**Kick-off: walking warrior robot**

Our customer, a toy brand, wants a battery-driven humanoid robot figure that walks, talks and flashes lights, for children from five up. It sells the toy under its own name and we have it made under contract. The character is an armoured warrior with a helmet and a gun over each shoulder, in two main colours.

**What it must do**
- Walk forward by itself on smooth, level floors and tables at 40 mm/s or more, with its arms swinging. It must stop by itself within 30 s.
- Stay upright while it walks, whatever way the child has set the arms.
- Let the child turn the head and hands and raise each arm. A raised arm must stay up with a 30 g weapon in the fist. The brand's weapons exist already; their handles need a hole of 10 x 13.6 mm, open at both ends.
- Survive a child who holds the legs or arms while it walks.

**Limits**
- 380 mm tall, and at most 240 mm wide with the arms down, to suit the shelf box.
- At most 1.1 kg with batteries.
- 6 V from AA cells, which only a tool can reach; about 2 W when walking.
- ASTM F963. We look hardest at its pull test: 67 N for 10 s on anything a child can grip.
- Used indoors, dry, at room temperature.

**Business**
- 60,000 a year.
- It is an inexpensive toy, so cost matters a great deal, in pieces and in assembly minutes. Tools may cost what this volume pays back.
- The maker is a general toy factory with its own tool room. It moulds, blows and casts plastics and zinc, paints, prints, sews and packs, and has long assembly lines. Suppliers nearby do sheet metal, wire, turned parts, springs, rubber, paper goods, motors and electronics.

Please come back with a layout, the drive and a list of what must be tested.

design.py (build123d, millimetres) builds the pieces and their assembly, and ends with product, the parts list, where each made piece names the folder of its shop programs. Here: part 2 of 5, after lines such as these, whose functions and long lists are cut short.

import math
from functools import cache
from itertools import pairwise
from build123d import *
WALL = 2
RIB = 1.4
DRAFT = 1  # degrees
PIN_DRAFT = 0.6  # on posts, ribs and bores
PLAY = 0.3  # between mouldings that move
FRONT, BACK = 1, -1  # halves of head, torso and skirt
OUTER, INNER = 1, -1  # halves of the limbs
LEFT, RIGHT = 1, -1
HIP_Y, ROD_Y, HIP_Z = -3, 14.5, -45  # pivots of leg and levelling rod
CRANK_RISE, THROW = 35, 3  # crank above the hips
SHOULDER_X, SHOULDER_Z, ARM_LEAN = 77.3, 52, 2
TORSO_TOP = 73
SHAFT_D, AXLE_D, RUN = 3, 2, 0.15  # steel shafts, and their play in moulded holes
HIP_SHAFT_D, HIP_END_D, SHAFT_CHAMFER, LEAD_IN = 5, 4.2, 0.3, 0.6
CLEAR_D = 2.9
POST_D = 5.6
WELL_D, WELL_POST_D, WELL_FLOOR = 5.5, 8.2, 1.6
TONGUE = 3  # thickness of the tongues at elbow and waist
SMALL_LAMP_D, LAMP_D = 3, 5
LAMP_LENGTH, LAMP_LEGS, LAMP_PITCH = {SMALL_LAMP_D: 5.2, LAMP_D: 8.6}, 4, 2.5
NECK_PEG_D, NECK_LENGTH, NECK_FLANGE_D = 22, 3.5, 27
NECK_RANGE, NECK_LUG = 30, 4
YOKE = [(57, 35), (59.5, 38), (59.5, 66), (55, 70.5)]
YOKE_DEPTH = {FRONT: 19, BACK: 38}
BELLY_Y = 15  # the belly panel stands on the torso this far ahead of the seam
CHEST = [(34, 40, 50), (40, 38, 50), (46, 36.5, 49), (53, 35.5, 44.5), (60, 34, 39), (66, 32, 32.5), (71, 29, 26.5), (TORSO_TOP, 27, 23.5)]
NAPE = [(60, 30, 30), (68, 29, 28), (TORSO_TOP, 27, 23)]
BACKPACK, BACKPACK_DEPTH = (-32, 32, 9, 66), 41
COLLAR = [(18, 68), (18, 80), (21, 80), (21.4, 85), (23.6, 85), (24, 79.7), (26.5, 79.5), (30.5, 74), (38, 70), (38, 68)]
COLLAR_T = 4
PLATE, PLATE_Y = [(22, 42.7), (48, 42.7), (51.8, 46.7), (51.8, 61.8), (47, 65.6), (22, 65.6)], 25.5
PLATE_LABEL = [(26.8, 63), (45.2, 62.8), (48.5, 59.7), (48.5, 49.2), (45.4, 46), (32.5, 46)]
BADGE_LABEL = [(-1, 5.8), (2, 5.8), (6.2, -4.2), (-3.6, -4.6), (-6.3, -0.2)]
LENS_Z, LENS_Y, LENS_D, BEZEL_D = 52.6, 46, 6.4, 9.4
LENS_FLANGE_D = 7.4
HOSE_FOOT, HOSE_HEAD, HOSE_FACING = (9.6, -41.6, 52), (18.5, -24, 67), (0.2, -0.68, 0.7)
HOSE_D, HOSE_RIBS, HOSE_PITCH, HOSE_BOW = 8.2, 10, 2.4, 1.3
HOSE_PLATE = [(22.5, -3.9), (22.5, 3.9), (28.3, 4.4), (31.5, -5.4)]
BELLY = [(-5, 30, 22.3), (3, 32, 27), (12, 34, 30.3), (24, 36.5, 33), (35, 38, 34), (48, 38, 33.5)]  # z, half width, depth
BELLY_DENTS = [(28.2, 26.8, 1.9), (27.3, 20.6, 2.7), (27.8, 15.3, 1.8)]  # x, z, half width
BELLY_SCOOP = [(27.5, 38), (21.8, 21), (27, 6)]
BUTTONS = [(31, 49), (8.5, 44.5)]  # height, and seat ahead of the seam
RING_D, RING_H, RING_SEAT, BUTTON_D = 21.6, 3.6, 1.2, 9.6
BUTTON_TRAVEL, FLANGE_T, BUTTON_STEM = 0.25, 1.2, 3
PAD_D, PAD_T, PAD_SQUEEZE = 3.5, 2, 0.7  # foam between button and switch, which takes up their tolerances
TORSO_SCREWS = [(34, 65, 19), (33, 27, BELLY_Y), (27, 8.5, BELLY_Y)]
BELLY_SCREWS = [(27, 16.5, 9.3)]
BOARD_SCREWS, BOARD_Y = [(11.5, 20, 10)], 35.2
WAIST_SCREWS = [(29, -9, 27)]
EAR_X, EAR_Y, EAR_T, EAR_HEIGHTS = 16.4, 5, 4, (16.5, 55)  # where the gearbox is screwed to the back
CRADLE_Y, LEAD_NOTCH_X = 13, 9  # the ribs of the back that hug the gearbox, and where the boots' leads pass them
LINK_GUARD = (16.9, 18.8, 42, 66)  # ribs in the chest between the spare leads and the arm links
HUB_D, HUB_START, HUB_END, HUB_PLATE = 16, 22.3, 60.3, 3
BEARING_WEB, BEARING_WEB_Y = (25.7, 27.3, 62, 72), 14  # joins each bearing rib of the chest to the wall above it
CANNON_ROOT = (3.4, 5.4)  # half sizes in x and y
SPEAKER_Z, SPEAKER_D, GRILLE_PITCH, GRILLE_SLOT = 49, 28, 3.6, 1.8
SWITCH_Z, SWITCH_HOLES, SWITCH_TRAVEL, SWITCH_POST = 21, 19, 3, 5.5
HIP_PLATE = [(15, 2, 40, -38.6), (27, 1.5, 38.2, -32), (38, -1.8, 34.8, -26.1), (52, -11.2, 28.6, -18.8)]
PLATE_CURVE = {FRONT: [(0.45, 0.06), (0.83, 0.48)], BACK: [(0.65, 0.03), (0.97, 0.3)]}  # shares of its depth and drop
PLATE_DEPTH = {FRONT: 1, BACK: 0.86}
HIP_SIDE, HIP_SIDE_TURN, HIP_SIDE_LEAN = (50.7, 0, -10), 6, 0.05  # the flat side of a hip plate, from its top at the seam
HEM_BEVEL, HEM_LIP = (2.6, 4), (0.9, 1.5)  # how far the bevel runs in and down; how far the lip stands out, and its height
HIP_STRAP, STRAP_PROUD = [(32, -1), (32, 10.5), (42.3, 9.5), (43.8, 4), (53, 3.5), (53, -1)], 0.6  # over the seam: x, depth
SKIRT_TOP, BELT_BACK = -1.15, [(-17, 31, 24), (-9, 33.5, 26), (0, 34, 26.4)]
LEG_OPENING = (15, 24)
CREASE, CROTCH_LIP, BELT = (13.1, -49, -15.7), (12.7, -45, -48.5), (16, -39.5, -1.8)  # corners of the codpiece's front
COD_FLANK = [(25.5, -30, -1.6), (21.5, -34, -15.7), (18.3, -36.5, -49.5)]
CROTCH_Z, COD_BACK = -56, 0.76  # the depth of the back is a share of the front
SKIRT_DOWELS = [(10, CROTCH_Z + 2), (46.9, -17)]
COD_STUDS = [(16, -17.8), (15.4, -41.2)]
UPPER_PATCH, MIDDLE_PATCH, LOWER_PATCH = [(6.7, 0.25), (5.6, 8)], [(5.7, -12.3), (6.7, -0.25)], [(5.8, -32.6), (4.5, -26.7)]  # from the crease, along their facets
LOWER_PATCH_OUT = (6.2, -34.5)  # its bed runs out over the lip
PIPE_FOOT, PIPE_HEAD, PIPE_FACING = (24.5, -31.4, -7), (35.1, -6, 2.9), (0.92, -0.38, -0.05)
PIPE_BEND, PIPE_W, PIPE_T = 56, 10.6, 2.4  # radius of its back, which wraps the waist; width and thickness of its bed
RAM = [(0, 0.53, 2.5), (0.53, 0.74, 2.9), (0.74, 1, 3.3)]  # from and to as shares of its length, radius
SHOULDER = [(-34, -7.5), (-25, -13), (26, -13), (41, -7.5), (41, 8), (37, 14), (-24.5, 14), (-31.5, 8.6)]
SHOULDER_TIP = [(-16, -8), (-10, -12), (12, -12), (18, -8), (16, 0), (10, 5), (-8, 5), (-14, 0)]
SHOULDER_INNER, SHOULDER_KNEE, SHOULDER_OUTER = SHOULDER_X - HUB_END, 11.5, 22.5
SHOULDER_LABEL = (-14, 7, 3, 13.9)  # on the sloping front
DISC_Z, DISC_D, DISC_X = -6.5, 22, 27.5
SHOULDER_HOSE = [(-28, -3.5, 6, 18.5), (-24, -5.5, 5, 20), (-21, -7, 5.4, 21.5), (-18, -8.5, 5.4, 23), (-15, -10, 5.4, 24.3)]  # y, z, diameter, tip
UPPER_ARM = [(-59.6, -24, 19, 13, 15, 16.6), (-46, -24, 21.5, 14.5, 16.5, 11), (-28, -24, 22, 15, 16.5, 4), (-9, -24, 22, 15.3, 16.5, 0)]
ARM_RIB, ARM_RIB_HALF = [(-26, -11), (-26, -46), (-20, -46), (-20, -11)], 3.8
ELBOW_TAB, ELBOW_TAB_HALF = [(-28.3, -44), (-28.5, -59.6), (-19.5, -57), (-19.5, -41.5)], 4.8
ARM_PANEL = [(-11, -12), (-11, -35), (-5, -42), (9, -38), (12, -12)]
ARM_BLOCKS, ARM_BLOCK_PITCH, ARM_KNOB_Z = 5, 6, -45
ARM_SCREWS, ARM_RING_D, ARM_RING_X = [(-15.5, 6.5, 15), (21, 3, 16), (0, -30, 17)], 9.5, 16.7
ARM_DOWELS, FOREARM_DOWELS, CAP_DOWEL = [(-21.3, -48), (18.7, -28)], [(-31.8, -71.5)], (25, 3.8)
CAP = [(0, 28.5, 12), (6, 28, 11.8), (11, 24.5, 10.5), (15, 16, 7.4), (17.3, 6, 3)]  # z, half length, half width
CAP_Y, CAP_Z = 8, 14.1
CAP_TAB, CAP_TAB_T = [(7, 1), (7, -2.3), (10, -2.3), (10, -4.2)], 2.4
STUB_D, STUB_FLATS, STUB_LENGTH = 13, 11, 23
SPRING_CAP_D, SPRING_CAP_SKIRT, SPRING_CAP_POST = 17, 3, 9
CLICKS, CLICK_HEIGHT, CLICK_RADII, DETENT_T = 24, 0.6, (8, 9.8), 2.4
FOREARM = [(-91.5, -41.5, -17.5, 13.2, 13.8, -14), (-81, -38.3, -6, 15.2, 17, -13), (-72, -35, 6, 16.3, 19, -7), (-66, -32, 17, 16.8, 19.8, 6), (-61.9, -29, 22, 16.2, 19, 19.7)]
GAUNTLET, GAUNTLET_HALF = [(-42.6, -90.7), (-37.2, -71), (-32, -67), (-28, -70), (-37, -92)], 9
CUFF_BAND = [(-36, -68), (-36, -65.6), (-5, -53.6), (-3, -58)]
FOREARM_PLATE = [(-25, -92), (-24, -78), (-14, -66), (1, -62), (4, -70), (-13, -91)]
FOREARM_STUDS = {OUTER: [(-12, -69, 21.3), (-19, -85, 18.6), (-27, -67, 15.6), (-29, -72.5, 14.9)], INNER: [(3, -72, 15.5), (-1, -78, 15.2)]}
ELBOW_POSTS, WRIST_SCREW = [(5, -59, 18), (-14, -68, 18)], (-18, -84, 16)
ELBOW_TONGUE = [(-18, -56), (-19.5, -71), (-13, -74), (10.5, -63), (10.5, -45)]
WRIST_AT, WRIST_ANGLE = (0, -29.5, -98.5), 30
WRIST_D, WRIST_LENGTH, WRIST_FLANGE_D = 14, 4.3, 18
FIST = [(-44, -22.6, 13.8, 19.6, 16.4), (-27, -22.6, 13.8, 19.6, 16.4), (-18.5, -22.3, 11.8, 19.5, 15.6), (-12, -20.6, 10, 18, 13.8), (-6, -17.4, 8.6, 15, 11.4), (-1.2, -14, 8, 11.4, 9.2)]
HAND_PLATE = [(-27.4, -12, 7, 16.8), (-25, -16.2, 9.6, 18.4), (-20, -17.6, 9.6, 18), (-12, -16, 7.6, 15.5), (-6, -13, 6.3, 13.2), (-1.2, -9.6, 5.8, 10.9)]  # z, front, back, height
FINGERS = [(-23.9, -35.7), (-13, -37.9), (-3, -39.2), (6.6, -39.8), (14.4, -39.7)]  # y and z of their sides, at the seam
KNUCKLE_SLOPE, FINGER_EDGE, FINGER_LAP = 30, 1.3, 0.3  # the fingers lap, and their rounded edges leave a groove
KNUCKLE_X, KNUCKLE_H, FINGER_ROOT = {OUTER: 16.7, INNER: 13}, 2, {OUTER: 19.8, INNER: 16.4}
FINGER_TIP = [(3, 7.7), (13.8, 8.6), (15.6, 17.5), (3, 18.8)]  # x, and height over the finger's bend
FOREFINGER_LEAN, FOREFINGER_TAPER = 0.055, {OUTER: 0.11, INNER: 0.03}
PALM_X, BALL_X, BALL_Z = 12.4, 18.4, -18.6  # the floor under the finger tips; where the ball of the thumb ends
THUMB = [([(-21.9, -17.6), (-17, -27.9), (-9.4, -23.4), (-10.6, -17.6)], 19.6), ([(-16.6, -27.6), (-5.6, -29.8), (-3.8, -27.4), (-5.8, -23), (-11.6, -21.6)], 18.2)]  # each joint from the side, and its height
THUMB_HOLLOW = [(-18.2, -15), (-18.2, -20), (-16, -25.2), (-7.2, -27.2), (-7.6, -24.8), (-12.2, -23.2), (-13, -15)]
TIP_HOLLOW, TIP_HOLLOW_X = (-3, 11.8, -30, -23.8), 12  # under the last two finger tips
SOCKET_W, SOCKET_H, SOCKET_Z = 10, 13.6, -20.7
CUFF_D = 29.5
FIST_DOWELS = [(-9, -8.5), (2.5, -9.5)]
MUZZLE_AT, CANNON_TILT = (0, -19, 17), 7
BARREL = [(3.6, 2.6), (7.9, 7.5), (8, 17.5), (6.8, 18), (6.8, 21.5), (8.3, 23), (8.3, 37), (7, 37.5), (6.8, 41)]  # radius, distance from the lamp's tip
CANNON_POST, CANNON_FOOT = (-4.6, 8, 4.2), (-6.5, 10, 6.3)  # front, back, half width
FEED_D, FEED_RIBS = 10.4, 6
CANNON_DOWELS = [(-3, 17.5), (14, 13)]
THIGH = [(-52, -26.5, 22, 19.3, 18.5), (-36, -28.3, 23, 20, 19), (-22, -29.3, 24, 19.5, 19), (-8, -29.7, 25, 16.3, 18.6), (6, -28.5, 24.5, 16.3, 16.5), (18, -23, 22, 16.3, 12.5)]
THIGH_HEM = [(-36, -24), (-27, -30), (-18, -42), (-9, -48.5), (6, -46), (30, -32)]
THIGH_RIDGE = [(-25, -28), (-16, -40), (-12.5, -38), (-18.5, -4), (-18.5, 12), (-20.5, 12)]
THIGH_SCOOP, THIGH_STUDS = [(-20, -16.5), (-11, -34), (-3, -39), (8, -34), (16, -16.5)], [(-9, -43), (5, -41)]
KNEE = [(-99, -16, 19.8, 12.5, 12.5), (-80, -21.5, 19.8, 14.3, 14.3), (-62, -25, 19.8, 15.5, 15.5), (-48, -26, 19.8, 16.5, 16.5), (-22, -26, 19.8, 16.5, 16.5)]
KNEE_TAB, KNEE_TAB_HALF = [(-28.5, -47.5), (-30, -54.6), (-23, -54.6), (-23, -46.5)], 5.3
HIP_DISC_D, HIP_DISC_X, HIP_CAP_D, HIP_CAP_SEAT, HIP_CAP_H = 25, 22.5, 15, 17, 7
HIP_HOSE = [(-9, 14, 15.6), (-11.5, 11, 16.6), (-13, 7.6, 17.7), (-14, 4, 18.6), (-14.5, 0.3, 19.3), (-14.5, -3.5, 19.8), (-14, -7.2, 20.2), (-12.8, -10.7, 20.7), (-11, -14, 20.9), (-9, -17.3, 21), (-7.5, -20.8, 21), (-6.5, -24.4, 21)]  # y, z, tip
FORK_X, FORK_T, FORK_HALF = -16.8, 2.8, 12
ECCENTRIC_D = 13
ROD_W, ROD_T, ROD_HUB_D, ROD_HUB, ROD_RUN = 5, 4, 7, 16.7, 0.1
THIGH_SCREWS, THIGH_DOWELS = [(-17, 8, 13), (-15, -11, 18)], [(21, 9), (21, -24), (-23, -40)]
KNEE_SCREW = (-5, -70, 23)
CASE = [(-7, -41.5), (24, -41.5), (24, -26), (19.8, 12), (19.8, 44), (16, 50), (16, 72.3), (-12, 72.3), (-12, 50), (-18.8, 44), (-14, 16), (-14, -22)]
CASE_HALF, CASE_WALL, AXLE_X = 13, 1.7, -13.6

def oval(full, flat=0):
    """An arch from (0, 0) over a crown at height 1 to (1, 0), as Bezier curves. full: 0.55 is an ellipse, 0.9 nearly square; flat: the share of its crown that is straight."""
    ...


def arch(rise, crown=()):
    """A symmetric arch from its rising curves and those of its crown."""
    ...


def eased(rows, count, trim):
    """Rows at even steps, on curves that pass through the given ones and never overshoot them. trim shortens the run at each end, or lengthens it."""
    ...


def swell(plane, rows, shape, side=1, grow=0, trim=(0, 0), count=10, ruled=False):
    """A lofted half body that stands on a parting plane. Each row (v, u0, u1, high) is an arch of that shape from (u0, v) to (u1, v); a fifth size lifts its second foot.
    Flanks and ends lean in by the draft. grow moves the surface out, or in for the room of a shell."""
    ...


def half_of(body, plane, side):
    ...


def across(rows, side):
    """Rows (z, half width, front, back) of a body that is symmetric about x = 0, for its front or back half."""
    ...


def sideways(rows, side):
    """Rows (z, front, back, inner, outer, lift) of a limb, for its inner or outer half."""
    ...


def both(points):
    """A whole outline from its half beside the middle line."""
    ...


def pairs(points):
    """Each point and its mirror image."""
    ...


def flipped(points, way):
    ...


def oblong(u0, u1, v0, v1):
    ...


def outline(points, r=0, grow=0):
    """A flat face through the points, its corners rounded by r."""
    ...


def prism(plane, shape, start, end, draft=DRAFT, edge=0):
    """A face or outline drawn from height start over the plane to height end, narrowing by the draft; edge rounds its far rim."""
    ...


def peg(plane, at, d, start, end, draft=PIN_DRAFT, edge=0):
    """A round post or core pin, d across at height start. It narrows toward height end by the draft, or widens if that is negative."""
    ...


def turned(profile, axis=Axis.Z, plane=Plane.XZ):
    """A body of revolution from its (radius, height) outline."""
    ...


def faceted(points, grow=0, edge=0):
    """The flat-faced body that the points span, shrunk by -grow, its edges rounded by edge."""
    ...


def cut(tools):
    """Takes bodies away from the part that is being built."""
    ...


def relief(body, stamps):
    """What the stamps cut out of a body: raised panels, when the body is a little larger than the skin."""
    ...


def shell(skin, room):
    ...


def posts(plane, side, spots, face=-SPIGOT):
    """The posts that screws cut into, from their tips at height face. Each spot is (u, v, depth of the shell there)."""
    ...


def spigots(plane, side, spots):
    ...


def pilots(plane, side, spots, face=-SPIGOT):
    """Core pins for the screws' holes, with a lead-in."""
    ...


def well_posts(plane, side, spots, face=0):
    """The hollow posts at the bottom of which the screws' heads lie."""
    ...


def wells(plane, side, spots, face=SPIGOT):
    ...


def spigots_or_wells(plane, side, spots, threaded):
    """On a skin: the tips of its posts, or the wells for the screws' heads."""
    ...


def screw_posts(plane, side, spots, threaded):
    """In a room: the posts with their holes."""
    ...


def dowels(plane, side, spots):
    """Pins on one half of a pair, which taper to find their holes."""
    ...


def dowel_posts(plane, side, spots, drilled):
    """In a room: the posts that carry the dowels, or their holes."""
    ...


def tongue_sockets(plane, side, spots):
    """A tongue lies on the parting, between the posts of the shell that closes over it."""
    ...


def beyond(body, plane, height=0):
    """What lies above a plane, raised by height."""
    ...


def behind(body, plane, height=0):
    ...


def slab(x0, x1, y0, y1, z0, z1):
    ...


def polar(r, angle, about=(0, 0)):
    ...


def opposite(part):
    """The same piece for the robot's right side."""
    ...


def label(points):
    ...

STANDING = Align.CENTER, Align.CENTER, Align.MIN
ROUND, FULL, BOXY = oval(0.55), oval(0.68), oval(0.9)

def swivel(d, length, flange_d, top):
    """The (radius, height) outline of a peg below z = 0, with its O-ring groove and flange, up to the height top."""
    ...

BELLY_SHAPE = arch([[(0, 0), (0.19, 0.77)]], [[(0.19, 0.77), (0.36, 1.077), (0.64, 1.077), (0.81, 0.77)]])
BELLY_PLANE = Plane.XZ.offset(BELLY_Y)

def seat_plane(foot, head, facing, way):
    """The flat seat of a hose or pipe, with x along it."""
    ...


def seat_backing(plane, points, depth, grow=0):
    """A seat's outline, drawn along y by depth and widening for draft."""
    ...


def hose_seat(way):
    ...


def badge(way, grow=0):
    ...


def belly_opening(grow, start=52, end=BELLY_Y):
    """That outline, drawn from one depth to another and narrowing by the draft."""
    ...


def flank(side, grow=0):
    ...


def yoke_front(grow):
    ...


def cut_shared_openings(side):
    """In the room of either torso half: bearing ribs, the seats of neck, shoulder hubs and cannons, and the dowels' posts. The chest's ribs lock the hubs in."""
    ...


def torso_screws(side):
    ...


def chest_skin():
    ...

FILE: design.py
@cache
def chest_room():
    with BuildPart() as room:
        add(yoke_front(-WALL))
        add(swell(Plane.XZ, across(CHEST, FRONT), ROUND, grow=-WALL, trim=(-1, WALL), count=12))
        add([prism(Plane.XZ, outline(flipped(PLATE, way), 1, -WALL), 16, PLATE_Y - WALL, 3) for way in (LEFT, RIGHT)])
        add([badge(way, -WALL - 0.3) for way in (LEFT, RIGHT)])
        for way in (LEFT, RIGHT):
            seat = seat_plane(HOSE_FOOT, HOSE_HEAD, HOSE_FACING, way)
            cut(seat_backing(seat.offset(-WALL), hose_seat(way), -22, 1.6))
        cut(prism(Plane.XZ, oblong(-50, 50, 28, 35.4), 55, BELLY_Y - WALL, PIN_DRAFT))
        add(flank(FRONT, -WALL))
        add(prism(Plane.XZ, outline(oblong(-23, 23, -4, 40), 2), 0, BELLY_Y + 0.5))  # window behind the belly panel
        add([peg(Plane.XZ, (x, z), CLEAR_D, BELLY_Y - WALL - 1, BELLY_Y + 0.5, 0) for x, z, _ in pairs(BELLY_SCREWS)])
        add([peg(Plane.XZ, (0, LENS_Z), LENS_FLANGE_D + 0.4, 30, LENS_Y - 1.5), peg(Plane.XZ, (0, LENS_Z), LENS_D + 0.15, 40, LENS_Y + 4, 0)])
        cut_shared_openings(FRONT)
        cut([prism(Plane.XZ, flipped(oblong(*BEARING_WEB), way), 30, BEARING_WEB_Y, PIN_DRAFT) for way in (LEFT, RIGHT)])
        cut([prism(Plane.XZ, flipped(oblong(*LINK_GUARD), way), 48, 14, PIN_DRAFT) for way in (LEFT, RIGHT)])
        (x, z, _), *lower = TORSO_SCREWS
        ribs = [oblong(x - 1.8, x + 1.8, z, z + 5)] + [oblong(x, x + 12, z - 1, z + 1) for x, z, _ in lower]  # they tie the posts to the walls
        cut([prism(Plane.XZ, flipped(rib, way), 26, 0.3, PIN_DRAFT) for rib in ribs for way in (LEFT, RIGHT)])
        screw_posts(Plane.XZ, FRONT, torso_screws(FRONT), True)
    return room.part


def make_chest():
    return shell(chest_skin(), chest_room())


def ear_spots():
    return [(x, z, BACKPACK_DEPTH) for x, z in pairs([(EAR_X, z) for z in EAR_HEIGHTS])]


def switch_spots():
    return [(way * SWITCH_HOLES / 2, SWITCH_Z, BACKPACK_DEPTH + 0.5) for way in (LEFT, RIGHT)]


@cache
def back_skin():
    with BuildPart() as skin:
        add(prism(Plane.XZ, outline(both(YOKE), 2), 0, -YOKE_DEPTH[BACK], DRAFT, 1.2))
        add(swell(Plane.XZ, across(NAPE, BACK), FULL, BACK, count=6))
        add(flank(BACK))
        add(prism(Plane.XZ, outline(oblong(*BACKPACK), 5), 0, -BACKPACK_DEPTH, DRAFT, 3))
        add([prism(Plane.XZ, flipped(COLLAR, way), 0, -COLLAR_T) for way in (LEFT, RIGHT)])
        add([prism(Plane.XZ, outline(oblong(x - 4.5, x + 4.5, z - 4.5, 1), 1), 0, -TONGUE) for x, z, _ in pairs(WAIST_SCREWS)])
        cut(wells(Plane.XZ, BACK, torso_screws(BACK)))
        cut([peg(Plane.XZ, (x, z), 3.4, -deep - 0.5, 10.5 - deep) for x, z, deep in ear_spots()])  # cores out the long posts
    return skin.part


def cradle():
    """Ribs of the back that hug the gearbox at the waist and at the shoulders, and brace the posts of its ears."""
    (low, high), wall, floor = EAR_HEIGHTS, -BACKPACK_DEPTH, BACKPACK[2]
    with BuildPart() as ribs:
        add(prism(Plane.XZ, oblong(-40, 40, floor - 0.2, floor + WALL + 0.2), wall, -CRADLE_Y, PIN_DRAFT))
        cut(prism(Plane.XZ, oblong(-CASE_HALF - 0.2, CASE_HALF + 0.2, floor - 2, floor + 4), 1 - CRADLE_Y, -CASE[3][0] - HIP_Y - 0.05))
        for way in (LEFT, RIGHT):
            cut(prism(Plane.XZ, flipped(oblong(LEAD_NOTCH_X - 1.2, LEAD_NOTCH_X + 1.2, floor - 2, floor + 4), way), -CRADLE_Y, -CRADLE_Y - 7))
            add(prism(Plane.XZ, flipped(oblong(EAR_X - 1.3, EAR_X + 0.7, floor + 1, high), way), wall, -CRADLE_Y, PIN_DRAFT))
            add(prism(Plane.XZ, flipped(oblong(EAR_X, BACKPACK[1] - 1, high - 0.5, high + 1.5), way), wall, -CRADLE_Y, PIN_DRAFT))
            add(prism(Plane.XZ, flipped(oblong(CASE_HALF - 0.2, CASE_HALF + 2, high + 1, TORSO_TOP), way), wall, -EAR_Y - EAR_T - 0.3, PIN_DRAFT))
    return ribs.part


@cache
def back_room():
    inside = BACKPACK_DEPTH - WALL
    with BuildPart() as room:
        add(prism(Plane.XZ, outline(both(YOKE), 1, -WALL), 0, -YOKE_DEPTH[BACK] + WALL))
        add(swell(Plane.XZ, across(NAPE, BACK), FULL, BACK, -WALL, trim=(0, WALL), count=6))
        add(flank(BACK, -WALL))
        add(prism(Plane.XZ, outline(oblong(*BACKPACK), 3, -WALL), 0, -inside, DRAFT, 1))
        cut([prism(Plane.XZ, oblong(way * 23, way * 40, -4, 2.2), -30, 0) for way in (LEFT, RIGHT)])  # floor that carries the tongues
        cut([prism(Plane.XZ, oblong(way * (HUB_START - PLAY - 1.9), way * (HUB_START - PLAY), SHOULDER_Z - 5, SHOULDER_Z + 5), -inside - 1, -5, PIN_DRAFT) for way in (LEFT, RIGHT)])  # end stops of the hubs
        stop = polar(NECK_FLANGE_D / 2 + 2, 90 - NECK_RANGE)[0] + NECK_LUG / 2 / math.cos(math.radians(NECK_RANGE))
        cut([prism(Plane.XZ, oblong(way * (stop - 0.3), way * (stop + RIB + 0.3), TORSO_TOP - NECK_LENGTH - WALL - 0.3, TORSO_TOP - 2), -inside - 1, -11.5, PIN_DRAFT) for way in (LEFT, RIGHT)])  # stops of the neck
        cut(peg(Plane.XZ, (0, SPEAKER_Z), SPEAKER_D + 3, -inside - 0.5, -inside + 3))
        add([peg(Plane.XZ, (0, SPEAKER_Z), SPEAKER_D + 0.3, -inside + 3.5, -inside + 1), peg(Plane.XZ, (0, SPEAKER_Z), SPEAKER_D - 4, -inside + 1, -inside)])
        slots = [oblong(-4, 4, SWITCH_Z - 2.2, SWITCH_Z + 2.2)]
        for k in range(-2, 4):
            x = (k - 0.5) * GRILLE_PITCH
            half = math.sqrt((SPEAKER_D / 2 - 2.6) ** 2 - x * x)
            slots.append(oblong(x - GRILLE_SLOT / 2, x + GRILLE_SLOT / 2, SPEAKER_Z - half, SPEAKER_Z + half))
        add([prism(Plane.XZ, outline(slot, 0.7), -inside + 0.5, -BACKPACK_DEPTH - 0.5) for slot in slots])
        switch, ears = (switch_spots(), inside - SWITCH_POST), (ear_spots(), EAR_Y + EAR_T)
        cut([cradle(), *posts(Plane.XZ, BACK, *switch), *posts(Plane.XZ, BACK, *ears)])
        add(pilots(Plane.XZ, BACK, *switch) + pilots(Plane.XZ, BACK, *ears))
        cut_shared_openings(BACK)
        screw_posts(Plane.XZ, BACK, torso_screws(BACK), False)
        add(tongue_sockets(Plane.XZ, BACK, pairs(WAIST_SCREWS)))
    return room.part


def make_back():
    return shell(back_skin(), back_room())


@cache
def belly_skin():
    with BuildPart() as skin:
        add(swell(BELLY_PLANE, across(BELLY, FRONT), BELLY_SHAPE))
        for z, seat in BUTTONS:
            add(peg(Plane.XZ, (0, z), RING_D + 0.4, seat - 8, seat))
            cut(peg(Plane.XZ, (0, z), RING_D + 0.3, seat + 5, seat))
        with BuildSketch(Plane.XZ.offset(20), mode=Mode.PRIVATE) as dents:
            for x, z, half in pairs(BELLY_DENTS):
                with Locations((x, z)):
                    Ellipse(half, 1.4)
        with BuildSketch(mode=Mode.PRIVATE) as scoops:
            with BuildLine():
                edge = ThreePointArc(*BELLY_SCOOP)
                Polyline(edge @ 1, (40, BELLY_SCOOP[-1][1]), (40, BELLY_SCOOP[0][1]), edge @ 0)
            make_face()
            mirror(about=Plane.YZ)
        for faces, depth in ((scoops.sketch_local.faces(), 0.45), (dents.sketch_local.faces(), 1.1)):
            floor = swell(BELLY_PLANE, across(BELLY, FRONT), BELLY_SHAPE, grow=-depth)
            cut([Solid.extrude(Plane.XZ.offset(20) * face, (0, -25, 0)) - floor for face in faces])
    return skin.part


@cache
def belly_room():
    with BuildPart() as room:
        add(swell(BELLY_PLANE, across(BELLY, FRONT), BELLY_SHAPE, grow=-WALL - 0.3, trim=(-1, -1)))
        for z, seat in BUTTONS:
            cut(peg(Plane.XZ, (0, z), RING_D + 3, seat + 6, seat - WALL))
            add([peg(Plane.XZ, (0, z), RING_D - 4, seat - 10, seat - WALL), peg(Plane.XZ, (0, z), BUTTON_D + PLAY, seat - WALL - 1, seat + 0.5, 0)])
        for spots, face in ((pairs(BELLY_SCREWS), BELLY_Y), (pairs(BOARD_SCREWS), BOARD_Y)):
            cut(posts(Plane.XZ.offset(face), FRONT, spots, 0))
            add(pilots(Plane.XZ.offset(face), FRONT, spots, 0))
        add(slab(-41, 41, -BELLY_Y, -52, -6, 52) - belly_opening(0.55))
    return room.part


def make_belly_panel():
    return shell(belly_skin(), belly_room())


def make_belly_ring():
    r = RING_D / 2 - 0.1
    with BuildPart() as ring:
        with BuildSketch(Plane.XZ):
            with BuildLine():
                Polyline((8, RING_H), (7.3, RING_H), (6.3, 1.4), (BUTTON_D / 2 + PLAY / 2, RING_SEAT), (BUTTON_D / 2 + PLAY / 2, 0), (r, 0), (r, 1))
                RadiusArc((r, 1), (8, RING_H), -6)
            make_face()
        revolve(axis=Axis.Z)
        with Locations((0, 0, 0.9)), PolarLocations(6, 4):
            Cylinder(0.4, 3, align=STANDING, mode=Mode.SUBTRACT)
    return ring.part


def make_belly_button():
    """A hollow dome on a flange; its stem works the switch on the board through a foam pad."""
    r, top = BUTTON_D / 2, 4.2
    with BuildPart() as button:
        with BuildSketch(Plane.XZ):
            with BuildLine():
                Polyline((r - 0.05, 1), (r, -WALL), (r + 1.4, -WALL), (r + 1.4, -WALL - FLANGE_T), (r - 1.4, -WALL - FLANGE_T), (r - 1.6, 1), (1.9, 1.8), (1.8, -BUTTON_STEM), (0, -BUTTON_STEM), (0, top))
                TangentArc((0, top), (r - 0.05, 1), tangent=(1, 0))
            make_face()
        revolve(axis=Axis.Z)
    return button.part


def make_button_pad():
    with BuildPart() as pad:
        Cylinder(PAD_D / 2, PAD_T, align=STANDING)
    return pad.part


def make_chest_lens():
    r, flange = LENS_D / 2, LENS_FLANGE_D / 2
    with BuildPart() as lens:
        with BuildSketch(Plane.XZ):
            with BuildLine():
                Polyline((r - 0.03, 3), (r, 0), (flange, 0), (flange, -FLANGE_T), (SMALL_LAMP_D / 2 + 0.05, -FLANGE_T), (SMALL_LAMP_D / 2 + 0.05, 3.3), (0, 3.6), (0, 5.4))
                TangentArc((0, 5.4), (r - 0.03, 3), tangent=(1, 0))
            make_face()
        revolve(axis=Axis.Z)
    return lens.part


def ribbed(r, half):
    """One rib of a corrugated hose, about z."""
    with BuildPart() as rib:
        with BuildSketch(Plane.XZ):
            with BuildLine():
                crown = ThreePointArc((r - 1.1, -half), (r, 0), (r - 1.1, half))
                Polyline(crown @ 1, (0, half + 0.2), (0, -half - 0.2), crown @ 0)
            make_face()
        revolve(axis=Axis.Z)
    return rib.solid()


def hose_hollow():
    return prism(Plane.XY, outline(oblong(4, 26, -0.4, 1.8), 1), 0, 1.4, 5)


@cache
def make_hose_left():
    """A bowed, corrugated hose with a flat back, and the plate that it runs into."""
    run, sections = HOSE_RIBS * HOSE_PITCH, []
    path = Edge.make_three_point_arc((-HOSE_PITCH / 2, 0), (run / 2 - HOSE_PITCH / 2, HOSE_BOW), (run - HOSE_PITCH / 2, 0))
    for k in range(HOSE_RIBS):
        for share, dip in ((0.08, 1), (0.2, 0.3), (0.38, 0), (0.62, 0), (0.8, 0.3), (0.92, 1)):
            r, at = min(HOSE_D / 2, 3.3 + 0.4 * k) - dip, (k + share) / HOSE_RIBS
            arc = Edge.make_three_point_arc((0, -r), (r, 0), (0, r))
            sections.append(Plane(path @ at, x_dir=(0, 0, 1), z_dir=path % at) * Face(Wire([arc, Edge.make_line((0, r), (0, -r))])))
    with BuildPart() as hose:
        loft(sections, ruled=True)
        add(prism(Plane.XY, outline(HOSE_PLATE, 0.8), 0, 3.4, 5, 0.5))
        cut(hose_hollow())
    return hose.part


def make_hose_right():
    return make_hose_left().mirror(Plane.XZ)


def make_plate_label_left():
    return label(PLATE_LABEL)


def make_plate_label_right():
    return label(flipped(PLATE_LABEL, RIGHT))


def make_badge_label_left():
    return label(BADGE_LABEL)


def make_badge_label_right():
    return label(flipped(BADGE_LABEL, RIGHT))


def cod_plane(corner):
    """The codpiece's facet from the crease to the belt or to the lip; y points up along it."""
    up = Vector(0, corner[1] - CREASE[1], corner[2] - CREASE[2]) * math.copysign(1, corner[2] - CREASE[2])
    return Plane((0, *CREASE[1:]), x_dir=(1, 0, 0), z_dir=Vector(1, 0, 0).cross(up))


def codpiece(side, grow=0):
    reach = 1 if side == FRONT else -COD_BACK
    corners = [(x, y * reach, z) for x, y, z in (CREASE, CROTCH_LIP, BELT, *COD_FLANK)] + [(27, side * 5, -1), (19, side * 5, CROTCH_Z), (18.4, -side * 23, CROTCH_Z + 1.4)]
    return half_of(faceted(pairs(corners), grow), Plane.XZ, side)


def hip_sections(side, outline_at):
    """Lofted along x through the rows of a hip plate; outline_at gives the curves of a section as (depth, z) from the row and its slope."""
    rows, wires = eased(HIP_PLATE, 7, (0, 0)), []
    for k, (x, top, deep, low) in enumerate(rows):
        before, after = rows[max(k - 1, 0)], rows[min(k + 1, len(rows) - 1)]
        curves = outline_at(top, deep * PLATE_DEPTH[side], low, (after[1] - before[1]) / (after[0] - before[0]))
        curves = [[Vector(x, -side * u, z) for u, z in curve] for curve in curves]
        wires.append(Wire([Edge.make_bezier(*c) if len(c) > 2 else Edge.make_line(*c) for c in curves]))
    return Solid.make_loft(wires)


def hip_side(side, body, grow):
    x, y = polar(1, -side * HIP_SIDE_TURN)
    return half_of(behind(body, Plane(HIP_SIDE, z_dir=(x, y, -HIP_SIDE_LEAN)), grow), Plane.XZ, side)


@cache
def hip_plate(side, grow=0):
    """The left plate: it arches from the seam down to its bevelled hem, and ends in a flat side. Its room is open below."""
    def section(top, deep, low, slope):
        top, deep, low = top + grow * math.hypot(1, slope), deep + grow, low + grow / 4
        bevel = (deep - HEM_BEVEL[0], low - HEM_BEVEL[1])
        hem = [bevel, (bevel[0] - 0.1, bevel[1] - 2.5)] if grow < 0 else [(bevel[0] - 0.3, bevel[1] - 0.5)]
        crown = [(-0.5, top), *[(deep * a, top + (low - top) * b) for a, b in PLATE_CURVE[side]], (deep, low)]
        return [crown, *pairwise([crown[-1], *hem, (-0.5, hem[-1][1] - 0.6), crown[0]])]

    return hip_side(side, hip_sections(side, section), min(grow, -grow))


def hem_lip(side):
    """The bead under the bevel, which runs on along the plate's side."""
    def section(top, deep, low, slope):
        front, z, lean = deep - HEM_BEVEL[0] + HEM_LIP[0], low - HEM_BEVEL[1], deep * math.tan(math.radians(DRAFT))
        corners = [(-0.5, z + lean), (front - 0.3, z), (front, z - 0.4), (front - 0.2, z - HEM_LIP[1]), (-0.5, z - HEM_LIP[1] - lean)]
        return pairwise([*corners, corners[0]])

    return hip_side(side, hip_sections(side, section), HEM_LIP[0])


PIPE_PLANE = seat_plane(PIPE_FOOT, PIPE_HEAD, PIPE_FACING, LEFT)
PIPE_LENGTH = math.dist(PIPE_FOOT, PIPE_HEAD)
PIPE_SWEEP = 2 * math.degrees(math.asin(PIPE_LENGTH / 2 / PIPE_BEND))
PIPE_CENTRE = polar(PIPE_BEND, PIPE_SWEEP / 2 - 90)  # x and z in the pipe's own frame


def pipe_drum(grow=0):
    """The drum round which a waist pipe is bent."""
    return peg(Plane.XZ, PIPE_CENTRE, 2 * (PIPE_BEND + grow), -26, 26, 0)


def pipe_bed(grow=0):
    """The hollow in which the left pipe lies; it opens forward, along the pull."""
    r, (x, z) = PIPE_W / 2 + 0.35 + grow, PIPE_CENTRE
    rim = [polar(r, a + turn, (end, 0)) for end, turn in ((0, 90), (PIPE_LENGTH, -90)) for a in range(0, 181, 20)]
    corners = [PIPE_PLANE.from_local_coords((u, v, z + math.sqrt(PIPE_BEND**2 - (u - x) ** 2) + h)) for u, v in rim for h in (-0.4 - grow, 9)]
    return faceted([tuple(p + step) for p in corners for step in (Vector(), Vector(0, -14, -0.5))]) - PIPE_PLANE * pipe_drum(-grow)


def belt(side, grow=0):
    """The top of the skirt, under the torso. In front its faces are the seats of the pipes."""
    if side == BACK:
        return [swell(Plane.XZ, across(BELT_BACK, BACK), BOXY, BACK, grow, count=5)]
    top, waist = map(Vector, COD_FLANK[:2])
    facet = Plane(top, z_dir=(Vector(CREASE) - top).cross(waist - top))
    left = behind(PIPE_PLANE * pipe_drum(grow) & prism(Plane.XZ, oblong(12, PIPE_HEAD[0] + grow, -17, 1), 0, -waist.Y - 1.5 + grow), facet, grow)
    return [left, opposite(left)]


def skirt_top(side):
    return Plane((0, 0, SKIRT_TOP), x_dir=(1, 0, 0), z_dir=(0, -side * 0.02, 1))


def with_opposite(*bodies):
    return [*bodies, *map(opposite, bodies)]


def waist_screws(side):
    return [(x, z, deep if side == FRONT else 28) for x, z, deep in pairs(WAIST_SCREWS)]


@cache
def skirt_skin(side):
    with BuildPart() as skin:
        add(with_opposite(hip_plate(side)))
        add(with_opposite(hem_lip(side)))
        strap = prism(Plane.XY, [(x, -side * deep) for x, deep in HIP_STRAP], -14, 1, 0)
        add(with_opposite(*relief(hip_plate(side, STRAP_PROUD), [strap])))
        add(codpiece(side))
        add(belt(side))
        split(bisect_by=skirt_top(side), keep=Keep.BOTTOM)
        if side == FRONT:
            add(relief(Pos(0, -0.9, 0) * codpiece(side), [peg(Plane.XZ, spot, 2.8, 36, 50) for spot in pairs(COD_STUDS)]))
            cut(belly_opening(0.8))
            for corner, patch in ((BELT, UPPER_PATCH), (CROTCH_LIP, MIDDLE_PATCH), (CROTCH_LIP, [LOWER_PATCH_OUT, LOWER_PATCH[1]])):
                cut(Solid.extrude(cod_plane(corner).offset(-0.4) * outline(both(patch), grow=0.35), (0, -1.5, 0)))
            cut(with_opposite(pipe_bed()))
            add(spigots(Plane.XZ, side, waist_screws(side)) + dowels(Plane.XZ, side, pairs(SKIRT_DOWELS)))
        else:
            cut(wells(Plane.XZ, side, waist_screws(side), TONGUE))
    return skin.part


@cache
def skirt_room(side):
    plate = hip_plate(side, -WALL - 0.1)
    if side == BACK:  # the plate's inner end stands proud of the codpiece, and has a wall of its own
        plate = beyond(plate, Plane.YZ.rotated((0, 0, -DRAFT)), HIP_PLATE[0][0] + RIB)
    with BuildPart() as room:
        add(with_opposite(plate))
        add(codpiece(side, -WALL))
        add(belt(side, -WALL))
        split(bisect_by=skirt_top(side).offset(-WALL), keep=Keep.BOTTOM)
        if side == FRONT:
            cut([belly_opening(2.5, end=BELLY_Y - WALL), *with_opposite(pipe_bed(WALL - 0.2))])
        add(prism(Plane.XZ, oblong(-23.5, 23.5, -6, 1), 0, side * 23))  # opening of the waist
        if side == FRONT:
            screw_posts(Plane.XZ, side, waist_screws(side), True)
        else:
            add([slab(x - 6, x + 6, 0, TONGUE, z, 1) for x, z, _ in waist_screws(side)])
            cut(well_posts(Plane.XZ, side, waist_screws(side), TONGUE))
            add([peg(Plane.XZ, (x, z), CLEAR_D, 0, -TONGUE - WELL_FLOOR, 0) for x, z, _ in waist_screws(side)])
        add([prism(Plane.XZ, flipped(oblong(*LEG_OPENING, CROTCH_Z - 2, -34), way), 0, side * (33 if side == FRONT else 27.5), PIN_DRAFT) for way in (LEFT, RIGHT)])
        dowel_posts(Plane.XZ, side, pairs(SKIRT_DOWELS), side == BACK)
    return room.part


def make_skirt_front():
    return shell(skirt_skin(FRONT), skirt_room(FRONT))


def make_skirt_back():
    return shell(skirt_skin(BACK), skirt_room(BACK))


@cache
def waist_pipe_skin():
    x, z = PIPE_CENTRE
    axis, height = Axis((x, 0, z), (0, 1, 0)), PIPE_BEND + PIPE_T / 2
    with BuildPart() as skin:
        with BuildSketch(Plane.XY.offset(-4)):
            with Locations((x, 0)):
                SlotCenterToCenter(PIPE_LENGTH, PIPE_W + 0.3)
        extrude(amount=12, taper=2)
        add(pipe_drum(PIPE_T), mode=Mode.INTERSECT)
        fillet(skin.faces().sort_by(Axis.Z)[-1].edges(), PIPE_T - 0.7)
        for start, end, r in RAM:
            section = (Plane.YZ.offset(x) * Pos(0, z + height) * Face(Wire.make_circle(r))).rotate(axis, (start - 0.5) * PIPE_SWEEP)
            add(Solid.revolve(section, (end - start) * PIPE_SWEEP, axis))
        for way, (_, _, r) in ((-1, RAM[0]), (1, RAM[-1])):
            u, h = polar(height - 0.4, 90 - way * PIPE_SWEEP / 2, PIPE_CENTRE)
            with Locations((u, 0, h)):
                Sphere(r + 0.7, rotation=(0, 0, 90))
    return skin.part


def make_waist_pipe():
    """A stepped ram with round ends, half sunk in a bed that is bent round the waist."""
    return shell(waist_pipe_skin(), pipe_drum())


def make_upper_patch():
    return label(both(UPPER_PATCH))


def make_middle_patch():
    return label(both(MIDDLE_PATCH))


def make_lower_patch():
    return label(both(LOWER_PATCH))


HUB_PLANE = Plane.YZ.rotated((0, -ARM_LEAN, 0))
WRIST_PLANE = Plane(WRIST_AT, x_dir=(1, 0, 0), z_dir=(0, *polar(1, 90 - WRIST_ANGLE)))
LABEL_PLANE = Plane((0, *SHOULDER[0]), x_dir=(1, 0, 0), z_dir=Vector(1, 0, 0).cross(Vector(0, *SHOULDER[-1]) - Vector(0, *SHOULDER[0]))).offset(-0.3)
BACKHAND_SHAPE = [[(0, 0), (0.04, 0.86)], [(0.04, 0.86), (0.047, 1), (0.11, 1)], [(0.11, 1), (0.88, 1)], [(0.88, 1), (0.975, 1), (0.98, 0.8)], [(0.98, 0.8), (1, 0)]]
PLATE_SHAPE = arch([[(0, 0), (0.01, 0.92)], [(0.01, 0.92), (0.011, 1), (0.07, 1)]], [[(0.07, 1), (0.93, 1)]])

def face_teeth(count, inner, outer, height):
    """A ring of V teeth on z = 0, with a thin land on top of each; it meshes with its like."""
    teeth = []
    for k in range(count):
        angles = [(k + share) * 360 / count for share in (-0.41, 0.41, -0.05, 0.05)]
        teeth.append(faceted([(*polar(r, a), z) for a, z in zip(angles, (0, 0, height, height)) for r in (inner, outer - z / 2)]))
    return teeth


def shoulder_block(side, grow=0):
    r = 3 + grow
    if side == INNER:
        return beyond(prism(Plane.YZ, outline(SHOULDER, r, grow), 0, -SHOULDER_INNER - 3), HUB_PLANE, -SHOULDER_INNER - grow)
    knee = SHOULDER_KNEE + grow / 2
    faces = [Plane.YZ.offset(x) * outline(points, r, grow - inset) for points, x, inset in ((SHOULDER, 0, 0), (SHOULDER, knee, 0.2), (SHOULDER_TIP, SHOULDER_OUTER + grow, -grow / 2))]
    return Solid.make_loft([face.outer_wire() for face in faces], True)


@cache
def upper_arm_skin(side):
    rows = sideways(UPPER_ARM, side)
    with BuildPart() as skin:
        add(shoulder_block(side))
        cut(LABEL_PLANE * Rot(0, -PIN_DRAFT * (side == INNER), 0) * prism(Plane.XY, outline(oblong(*SHOULDER_LABEL), 0.6, 0.2), 0, 1, 0))
        add(swell(Plane.YZ, rows, FULL, side, count=6))
        add([prism(Plane.YZ, ARM_RIB, 0, side * ARM_RIB_HALF, 4, 0.6), prism(Plane.YZ, outline(ELBOW_TAB, 2.4), 0, side * ELBOW_TAB_HALF, 2, 0.6)])
        if side == OUTER:
            add([peg(Plane.YZ, (0, DISC_Z), DISC_D + 5.5, 10, DISC_X - 3.5, DRAFT, 1.5), peg(Plane.YZ, (0, DISC_Z), DISC_D, 20, DISC_X, 2, 2)])
            add([peg(Plane.YZ, (y, z), d, 9, tip, edge=d / 2 - 0.5) for y, z, d, tip in SHOULDER_HOSE])
            top = ARM_KNOB_Z + 4.5 + ARM_BLOCKS * ARM_BLOCK_PITCH
            add([prism(Plane.YZ, oblong(-5, 5, top - (k + 1) * ARM_BLOCK_PITCH + 0.2, top - k * ARM_BLOCK_PITCH - 0.8), 14, 19.6, 3, 0.6) for k in range(1, ARM_BLOCKS)])
            add(peg(Plane.YZ, (-5, ARM_KNOB_Z + 1), 8, 12, 19.3, 2, 2.5))
            add(dowels(Plane.YZ, side, ARM_DOWELS))
        else:
            add(relief(swell(Plane.YZ, rows, FULL, side, 0.9, count=6), [prism(Plane.YZ, outline(ARM_PANEL, 1.5), -8, -19)]))
            add(peg(Plane.YZ, ARM_SCREWS[-1][:2], ARM_RING_D, -12, -ARM_RING_X, 3, 0.5))
            add(prism(Plane.YZ, outline(ELBOW_TONGUE, 2), 0, -TONGUE))
        spigots_or_wells(Plane.YZ, side, ARM_SCREWS, side == OUTER)
    return skin.part


def arm_socket():
    """The arm's second bearing: a tube in the outer half, which runs on the spring cap."""
    mouth = HUB_END + STUB_LENGTH - SPRING_CAP_SKIRT - SHOULDER_X
    r, at = SPRING_CAP_D / 2 + 0.2, (0, (mouth + SPRING_CAP_SKIRT) * math.tan(math.radians(ARM_LEAN)))
    tube = turned([(r + 0.5, 0), (r + 1.6, 0), (r + 1.9, 26), (r - 0.3, 26), (r, 0.5)])
    return Plane.YZ.offset(mouth) * Pos(*at) * tube


@cache
def upper_arm_room(side):
    with BuildPart() as room:
        add(shoulder_block(side, -WALL))
        add(swell(Plane.YZ, sideways(UPPER_ARM, side), FULL, side, -WALL, trim=(WALL + 1, 0), count=6))
        add(slab(0, side * (CAP_TAB_T + 0.1), CAP_Y - CAP_TAB[0][0] - 0.1, CAP_Y + CAP_TAB[0][0] + 0.1, CAP_Z - 3, CAP_Z + 0.5))
        if side == OUTER:
            add([peg(Plane.YZ, (0, DISC_Z), DISC_D + 1.5, 0, DISC_X - 5.5, DRAFT), peg(Plane.YZ, (0, DISC_Z), DISC_D - 4, 18, DISC_X - WALL, 2)])
            cut(arm_socket())
        else:
            cut([HUB_PLANE.offset(WALL - SHOULDER_INNER) * tooth for tooth in face_teeth(CLICKS, *CLICK_RADII, CLICK_HEIGHT)])
            add(peg(HUB_PLANE, (0, 0), STUB_D + PLAY, WALL + 0.5 - SHOULDER_INNER, -SHOULDER_INNER - 0.5, 0))
            add(tongue_sockets(Plane.YZ, side, ELBOW_POSTS))
        screw_posts(Plane.YZ, side, ARM_SCREWS, side == OUTER)
        dowel_posts(Plane.YZ, side, ARM_DOWELS, side == INNER)
    return room.part


def make_upper_arm_outer_left():
    return shell(upper_arm_skin(OUTER), upper_arm_room(OUTER))


def make_upper_arm_inner_left():
    return shell(upper_arm_skin(INNER), upper_arm_room(INNER))


def make_upper_arm_outer_right():
    return opposite(make_upper_arm_outer_left())


def make_upper_arm_inner_right():
    return opposite(make_upper_arm_inner_left())


def cap_skin():
    with BuildPart() as skin:
        add(swell(Plane.YZ, across(CAP, FRONT), oval(0.6)))
        add(prism(Plane.YZ, both(CAP_TAB), 0, CAP_TAB_T))
        add(dowels(Plane.YZ, OUTER, [CAP_DOWEL]))
    return skin.part


def cap_room():
    with BuildPart() as room:
        add(swell(Plane.YZ, across(CAP, FRONT), oval(0.6), grow=-WALL, trim=(WALL, 3)))
        for way in (1, -1):
            dowel_posts(Plane.YZ, OUTER, flipped([CAP_DOWEL], way), way < 0)
    return room.part


def make_shoulder_cap():
    """One half; its twin is turned about z."""
    return shell(cap_skin(), cap_room())


def make_shoulder_label():
    return label(oblong(*SHOULDER_LABEL))


def ties(spots):
    """Ribs from post to post in an outer half, which take a pull along the limb."""
    ribs = []
    for (y0, z0, _), (y1, z1, _) in pairwise(spots):
        with BuildSketch() as plan:
            with Locations(((y0 + y1) / 2, (z0 + z1) / 2)):
                Rectangle(math.hypot(y1 - y0, z1 - z0), RIB + 0.4, rotation=math.degrees(math.atan2(z1 - z0, y1 - y0)))
        ribs.append(prism(Plane.YZ, plan.face(), 26, 0.4, PIN_DRAFT))
    return ribs


def clamp_tongue(side, spots, own, tied=()):
    """In the room of a forearm: posts that enter the tongue at the spots, of which the first is screwed, and those that only join the halves."""
    if side == OUTER:
        cut(ties([*spots, *tied]))
        screw_posts(Plane.YZ, side, spots + own, True)
    else:
        cut(well_posts(Plane.YZ, side, spots[:1], TONGUE))
        add([peg(Plane.YZ, (y, z), CLEAR_D, 0, -TONGUE - WELL_FLOOR, 0) for y, z, _ in spots[:1]])
        screw_posts(Plane.YZ, side, own, False)


def tongue_spigots_or_wells(side, spots, own):
    spigots_or_wells(Plane.YZ, side, own, side == OUTER)
    if side == OUTER:
        add(spigots(Plane.YZ, side, spots))
    else:
        cut(wells(Plane.YZ, side, spots[:1], TONGUE))


def forearm_body(side, grow=0):
    return swell(Plane.YZ, sideways(FOREARM, side), FULL, side, grow, count=6)


@cache
def forearm_skin(side):
    (y0, z0), (y1, z1) = GAUNTLET[:2]
    front = Plane((0, (y0 + y1) / 2, (z0 + z1) / 2), x_dir=(1, 0, 0), z_dir=(0, z0 - z1, y1 - y0))
    with BuildPart() as skin:
        add(forearm_body(side))
        stamps = [prism(Plane.YZ, CUFF_BAND, 0, side * 24)] + [prism(Plane.YZ, outline(FOREARM_PLATE, 2), 8, 24)] * (side == OUTER)
        add(relief(forearm_body(side, 0.9), stamps))
        add(prism(Plane.YZ, GAUNTLET, 0, side * GAUNTLET_HALF, 3, 0.8))
        add(half_of(prism(front, outline(oblong(-3, 3, -7.5, 7.5), 2.9), -1, 1, 0, 0.9), Plane.YZ, side))
        add([peg(Plane.YZ, (y, z), 2.6, side * 10, side * tip, edge=1) for y, z, tip in FOREARM_STUDS[side]])
        tongue_spigots_or_wells(side, ELBOW_POSTS, [WRIST_SCREW])
        if side == OUTER:
            add(dowels(Plane.YZ, side, FOREARM_DOWELS))
    return skin.part


@cache
def forearm_room(side):
    z, front, back, _, _, lift = FOREARM[-1]
    lean = Vector(side * math.tan(math.radians(DRAFT)), 0, 0)
    rim = Plane((0, front, z), z_dir=Vector(0, -lift, back - front).normalized() + lean)
    with BuildPart() as room:
        add(beyond(behind(forearm_body(side, -WALL), rim, -WALL), Plane(WRIST_AT, z_dir=WRIST_PLANE.z_dir - lean), WRIST_LENGTH - 0.4))
        add(prism(Plane.YZ, outline(ELBOW_TONGUE, grow=0.5), 0, side * (TONGUE + 0.2), 0))
        add(half_of(peg(WRIST_PLANE, (0, 0), WRIST_D + PLAY, -1, WRIST_LENGTH + 1, 0), Plane.YZ, side))
        clamp_tongue(side, ELBOW_POSTS, [WRIST_SCREW], [WRIST_SCREW])
        dowel_posts(Plane.YZ, side, FOREARM_DOWELS, side == INNER)
    return room.part


def make_forearm_outer_left():
    return shell(forearm_skin(OUTER), forearm_room(OUTER))


def make_forearm_inner_left():
    return shell(forearm_skin(INNER), forearm_room(INNER))


def make_forearm_outer_right():
    return opposite(make_forearm_outer_left())


def make_forearm_inner_right():
    return opposite(make_forearm_inner_left())


def knuckle_plane(side, front, back):
    """The face of one finger, from the bend at the seam to a knuckle."""
    x, z = polar(1, KNUCKLE_SLOPE)
    return Plane((0, *front), z_dir=(Vector(0, *back) - Vector(0, *front)).cross(Vector(side * x, 0, z)) * side)


def finger_joint(side, profile, front, back, sunk=0):
    """One rounded joint of a finger, from its (x, height) outline. The free flanks of the first and last finger lean in."""
    rake, corners = (back[1] - front[1]) / (back[0] - front[0]), []
    for x, h in profile:
        ahead = FOREFINGER_LEAN * h + FOREFINGER_TAPER[side] * x + 3 * sunk if front == FINGERS[0] else sunk - FINGER_LAP
        astern = -x * math.tan(math.radians(DRAFT)) - 3 * sunk if back == FINGERS[-1] else FINGER_LAP - sunk
        corners += [(side * x, y, front[1] + h + rake * (y - front[0])) for y in (front[0] + ahead, back[0] + astern)]
    return half_of(faceted(corners, edge=FINGER_EDGE), Plane.YZ, side)


def fingers(side):
    x, slope = KNUCKLE_X[side], math.tan(math.radians(KNUCKLE_SLOPE))
    profile = [(-2, -2 * slope), (x, x * slope), (x, x * slope + KNUCKLE_H), (-2, FINGER_ROOT[side])]
    joints = [finger_joint(side, profile, *sides) for sides in pairwise(FINGERS)]
    return joints + [finger_joint(side, FINGER_TIP, *sides, 0.1) for sides in pairwise(FINGERS) if side == INNER]


def palm_shape(ball, hollow):
    """The inner side of a hand: the ball of the thumb takes that share of its length, and the hollow behind it that share of its height."""
    points = [(0, 0), (0.022, 0.88), (0.025, 1), (0.09, 1), (ball, 1), (ball + 0.12, 1), (ball + 0.1, hollow), (ball + 0.29, hollow), (0.78, hollow), (0.98, hollow), (0.99, 0.32), (1, 0)]
    return [points[a:b + 1] for a, b in pairwise((0, 1, 3, 4, 7, 8, 10, 11))]


@cache
def palm(side, grow=0):
    """The hand without its fingers, which lie on its lower end."""
    shape = BACKHAND_SHAPE if side == OUTER else palm_shape(0.19, 0.55) if grow else palm_shape(0.25, 0.6)
    with BuildPart() as hand:
        add(swell(Plane.YZ, sideways(FIST, side), shape, side, grow, trim=(0, WALL if grow else 0)))
        for sides in pairwise(FINGERS):
            split(bisect_by=knuckle_plane(side, *sides).offset(grow or -0.9), keep=Keep.BOTTOM)
        if side == INNER:
            floor, end = PALM_X + grow, BALL_Z - grow
            cut(prism(Plane.XZ, [(-floor, -50), (-floor, end - 0.2), (-BALL_X - grow / 2, end), (-22, end + 3), (-22, -50)], -20, 30, 0))
    return hand.part


@cache
def fist_skin(side):
    with BuildPart() as skin:
        add(palm(side))
        for joint in fingers(side):
            add(joint)
        if side == INNER:
            add([prism(Plane.YZ, outline(joint, 1.8), -PALM_X + 1, -height, 3, FINGER_EDGE) for joint, height in THUMB])
        else:
            add(swell(Plane.YZ, HAND_PLATE, PLATE_SHAPE, side))
            add(dowels(Plane.YZ, side, FIST_DOWELS))
        cuff = turned([(0, -2.6), (CUFF_D / 2, -2.1), (CUFF_D / 2, -0.4), (WRIST_D / 2, -0.15), (0, -0.15)])
        add(half_of(cuff + turned([(r, -z) for r, z in swivel(WRIST_D, WRIST_LENGTH, WRIST_FLANGE_D, 1)]), Plane.YZ, side))
    return skin.part


@cache
def fist_room(side):
    with BuildPart() as room:
        add(palm(side, -WALL))
        if side == INNER:
            add(prism(Plane.YZ, outline(THUMB_HOLLOW, 0.6), -PALM_X + 3, WALL - THUMB[-1][1]))
            add(prism(Plane.YZ, outline(oblong(*TIP_HOLLOW), 1.5), 0, -TIP_HOLLOW_X))
        add(prism(Plane.YZ, oblong(-27, 23, SOCKET_Z - SOCKET_H / 2, SOCKET_Z + SOCKET_H / 2), 0, side * SOCKET_W / 2))
        add(half_of(peg(Plane.XY, (0, 0), WRIST_D - 6.5, -5, WRIST_LENGTH + WALL + 1, 0), Plane.YZ, side))
        dowel_posts(Plane.YZ, side, FIST_DOWELS, side == INNER)
    return room.part


def make_fist_outer_left():
    return shell(fist_skin(OUTER), fist_room(OUTER))


def make_fist_inner_left():
    return shell(fist_skin(INNER), fist_room(INNER))


def make_fist_outer_right():
    return opposite(make_fist_outer_left())


def make_fist_inner_right():
    return opposite(make_fist_inner_left())


MUZZLE_PLANE = Plane(MUZZLE_AT, x_dir=(1, 0, 0), z_dir=(0, *polar(1, -CANNON_TILT)))


def feed_hose(section, run):
    """Short lengths of a hose that bends down from the breech to the back."""
    breech = MUZZLE_PLANE.from_local_coords((0, 0, BARREL[-1][1] - 0.5))
    centre, bend = (breech.Y - 1.3, 1.2), breech.Z - 1.2
    angles = [90 - CANNON_TILT - (k + 0.4) * 13.5 for k in range(run)]
    return [Plane((0, *polar(bend, a, centre)), x_dir=(1, 0, 0), z_dir=(0, *polar(1, a - 90))) * section for a in angles]


@cache
def cannon_skin(side):
    r = FEED_D / 2
    with BuildPart() as skin:
        add(MUZZLE_PLANE * turned([(0, BARREL[0][1]), *BARREL, (0, BARREL[-1][1] + 0.3)]))
        for rib in feed_hose(ribbed(r, 1.9), FEED_RIBS):
            add(rib)
        split(bisect_by=Plane.YZ, keep=Keep.TOP if side == OUTER else Keep.BOTTOM)
        add(prism(Plane.YZ, oblong(*CANNON_POST[:2], 1, 11), 0, side * CANNON_POST[2], DRAFT, 0.8))
        add(prism(Plane.YZ, oblong(*CANNON_FOOT[:2], 0.05, 2), 0, side * CANNON_FOOT[2]))
        add(prism(Plane.YZ, oblong(-CANNON_ROOT[1], CANNON_ROOT[1], -WALL - 0.5, 0.5), 0, side * CANNON_ROOT[0], 0))
        add(prism(Plane.YZ, oblong(-CANNON_ROOT[1] - 1.2, CANNON_ROOT[1] + 1.2, -WALL - 2.9, -WALL - 0.3), 0, side * (CANNON_ROOT[0] + 1.2)))
        if side == OUTER:
            add(dowels(Plane.YZ, side, CANNON_DOWELS))
    return skin.part


@cache
def cannon_room(side):
    r, seat = LAMP_D / 2 + 0.05, LAMP_LENGTH[LAMP_D] - 1
    bore = [(0, 1), (r, 1), (r, seat - 0.05), (r + 0.5, seat - 0.05), (r + 0.5, seat + 1.1), (2, seat + 1.1), (2, seat + 2.3), (6, seat + 2.6), (6, 16), (4.9, 16.5), (4.9, 23), (6.3, 24.5), (6.3, 35), (4, 39), (2.4, 39.3), (2.4, 41.5), (0, 41.7)]
    with BuildPart() as room:
        add(MUZZLE_PLANE * turned(bore))
        for length in feed_hose(peg(Plane.XY, (0, 0), FEED_D - 5, -2.6, 1.8, 0), FEED_RIBS - 1):
            add(length)
        split(bisect_by=Plane.YZ, keep=Keep.TOP if side == OUTER else Keep.BOTTOM)
        add(prism(Plane.YZ, oblong(-2.4, 2.4, -WALL - 4, 12), 0, side * 1.5))
        dowel_posts(Plane.YZ, side, CANNON_DOWELS, side == INNER)
    return room.part


def make_cannon_left_half():
    return shell(cannon_skin(OUTER), cannon_room(OUTER))


def make_cannon_right_half():
    return shell(cannon_skin(INNER), cannon_room(INNER))


SHIN_SHAPE = [[(0, 0), (0.012, 0.6)], [(0.012, 0.6), (0.05, 0.86), (0.24, 0.98)], [(0.24, 0.98), (0.6, 1.06), (1, 0.95), (1, 0)]]
GUARD_SHAPE = [[(0, 0), (0.02, 0.84)], [(0.02, 0.84), (0.14, 0.97)], [(0.14, 0.97), (1, 1)], [(1, 1), (1, 0)]]


def curved_prism(points, closing, side, depth=30):
    """A cutter along x: a smooth curve through the points, closed at the height closing."""
    with BuildSketch() as shape:
        with BuildLine():
            edge = Spline(points)
            Polyline(edge @ 1, (points[-1][0], closing), (points[0][0], closing), edge @ 0)
        make_face()
    return Solid.extrude(Plane.YZ.offset(-side) * shape.face(), (side * depth, 0, math.copysign(depth * 0.03, points[0][1] - closing)))


def thigh_armour(side, grow=0):
    body = swell(Plane.YZ, sideways(THIGH, side), FULL, side, grow, trim=(0, -1 if grow < 0 else 0))
    return body - curved_prism([(y, z - 1.3 * min(grow, 0)) for y, z in THIGH_HEM], -60, side)


@cache
def knee(side, grow=0, trim=(0, 0)):
    """The thigh's lower end: a tube that runs on inside the shin."""
    return swell(Plane.YZ, sideways(KNEE, side), oval(0.6), side, grow, trim, count=7)


def fork(thick):
    """The lever above the hip, in whose closed slot the eccentric works."""
    long = ECCENTRIC_D + 2 * THROW + 1
    top = CRANK_RISE + long / 2 + 4.5
    half = [(7, -6), (9, 14), (FORK_HALF, 24), (FORK_HALF, top - 6), (FORK_HALF - 6, top)]
    with BuildPart() as lever:
        with BuildSketch(Plane.YZ.offset(FORK_X)):
            add(outline([(HIP_Y + y, z) for y, z in both(half)]))
            with Locations((HIP_Y, CRANK_RISE)):
                SlotOverall(long, ECCENTRIC_D + PLAY, rotation=90, mode=Mode.SUBTRACT)
        extrude(amount=thick)
    return lever.part


@cache
def thigh_skin(side):
    with BuildPart() as skin:
        add(thigh_armour(side))
        add(knee(side))
        add(prism(Plane.YZ, KNEE_TAB, 0, side * KNEE_TAB_HALF, 2, 0.5))
        if side == OUTER:
            add(relief(thigh_armour(side, 0.9), [prism(Plane.YZ, outline(THIGH_RIDGE, 0.7), 2, 24)]))
            add(peg(Plane.YZ, (HIP_Y, 0), HIP_DISC_D, 10, HIP_DISC_X, 2, 3.7))
            add([peg(Plane.YZ, (y, z), 6, 9, tip, edge=2.3) for y, z, tip in HIP_HOSE])
            cut(peg(Plane.YZ, (HIP_Y, 0), HIP_CAP_D + 0.9, HIP_DISC_X + 1, HIP_CAP_SEAT, DRAFT))
            add(dowels(Plane.YZ, side, THIGH_DOWELS))
        else:
            cut(prism(Plane.YZ, outline(THIGH_SCOOP, 2), -22, -10) - thigh_armour(side, -0.7))
            add([peg(Plane.YZ, spot, 3.4, -17.5, -20.6, edge=0.6) for spot in THIGH_STUDS])
            add(fork(FORK_T))
            cut(pivot_mouth(side, 0, -FORK_X, HIP_SHAFT_D))
        cut(peg(Plane.YZ, KNEE_SCREW[:2], (POST_D if side == OUTER else WELL_POST_D) + 0.35, side * 11, side * 18, -2))  # for the shin's post
        spigots_or_wells(Plane.YZ, side, THIGH_SCREWS, side == OUTER)
    return skin.part


def pivot_mouth(side, z, wall, d):
    """The lead-in on the inner side of a leg, from which its pins come."""
    return peg(Plane.YZ, (HIP_Y, z), d + RUN, side * (wall - LEAD_IN), side * (wall + 0.1), -45)


def pivot_bosses(side, z, wall, d):
    """In the room of a thigh or shin: the bearing for the leg's pin, and a pad that guides the rod."""
    cut(peg(Plane.YZ, (HIP_Y, z), d + 4.5, side * (wall - 6), side * 26, -PIN_DRAFT))
    add(peg(Plane.YZ, (HIP_Y, z), d + RUN, side * (wall - LEAD_IN * (side == INNER)), side * (wall - 7), -PIN_DRAFT))
    add(peg(Plane.YZ, (HIP_Y, z), d + RUN, side * (wall - 6 + LEAD_IN), side * (wall - 6.1), -45))
    cut(peg(Plane.YZ, (ROD_Y, z + math.copysign(12, -1 - z)), 3.6, side * (ROD_T / 2 + PLAY), side * 26, -PIN_DRAFT))
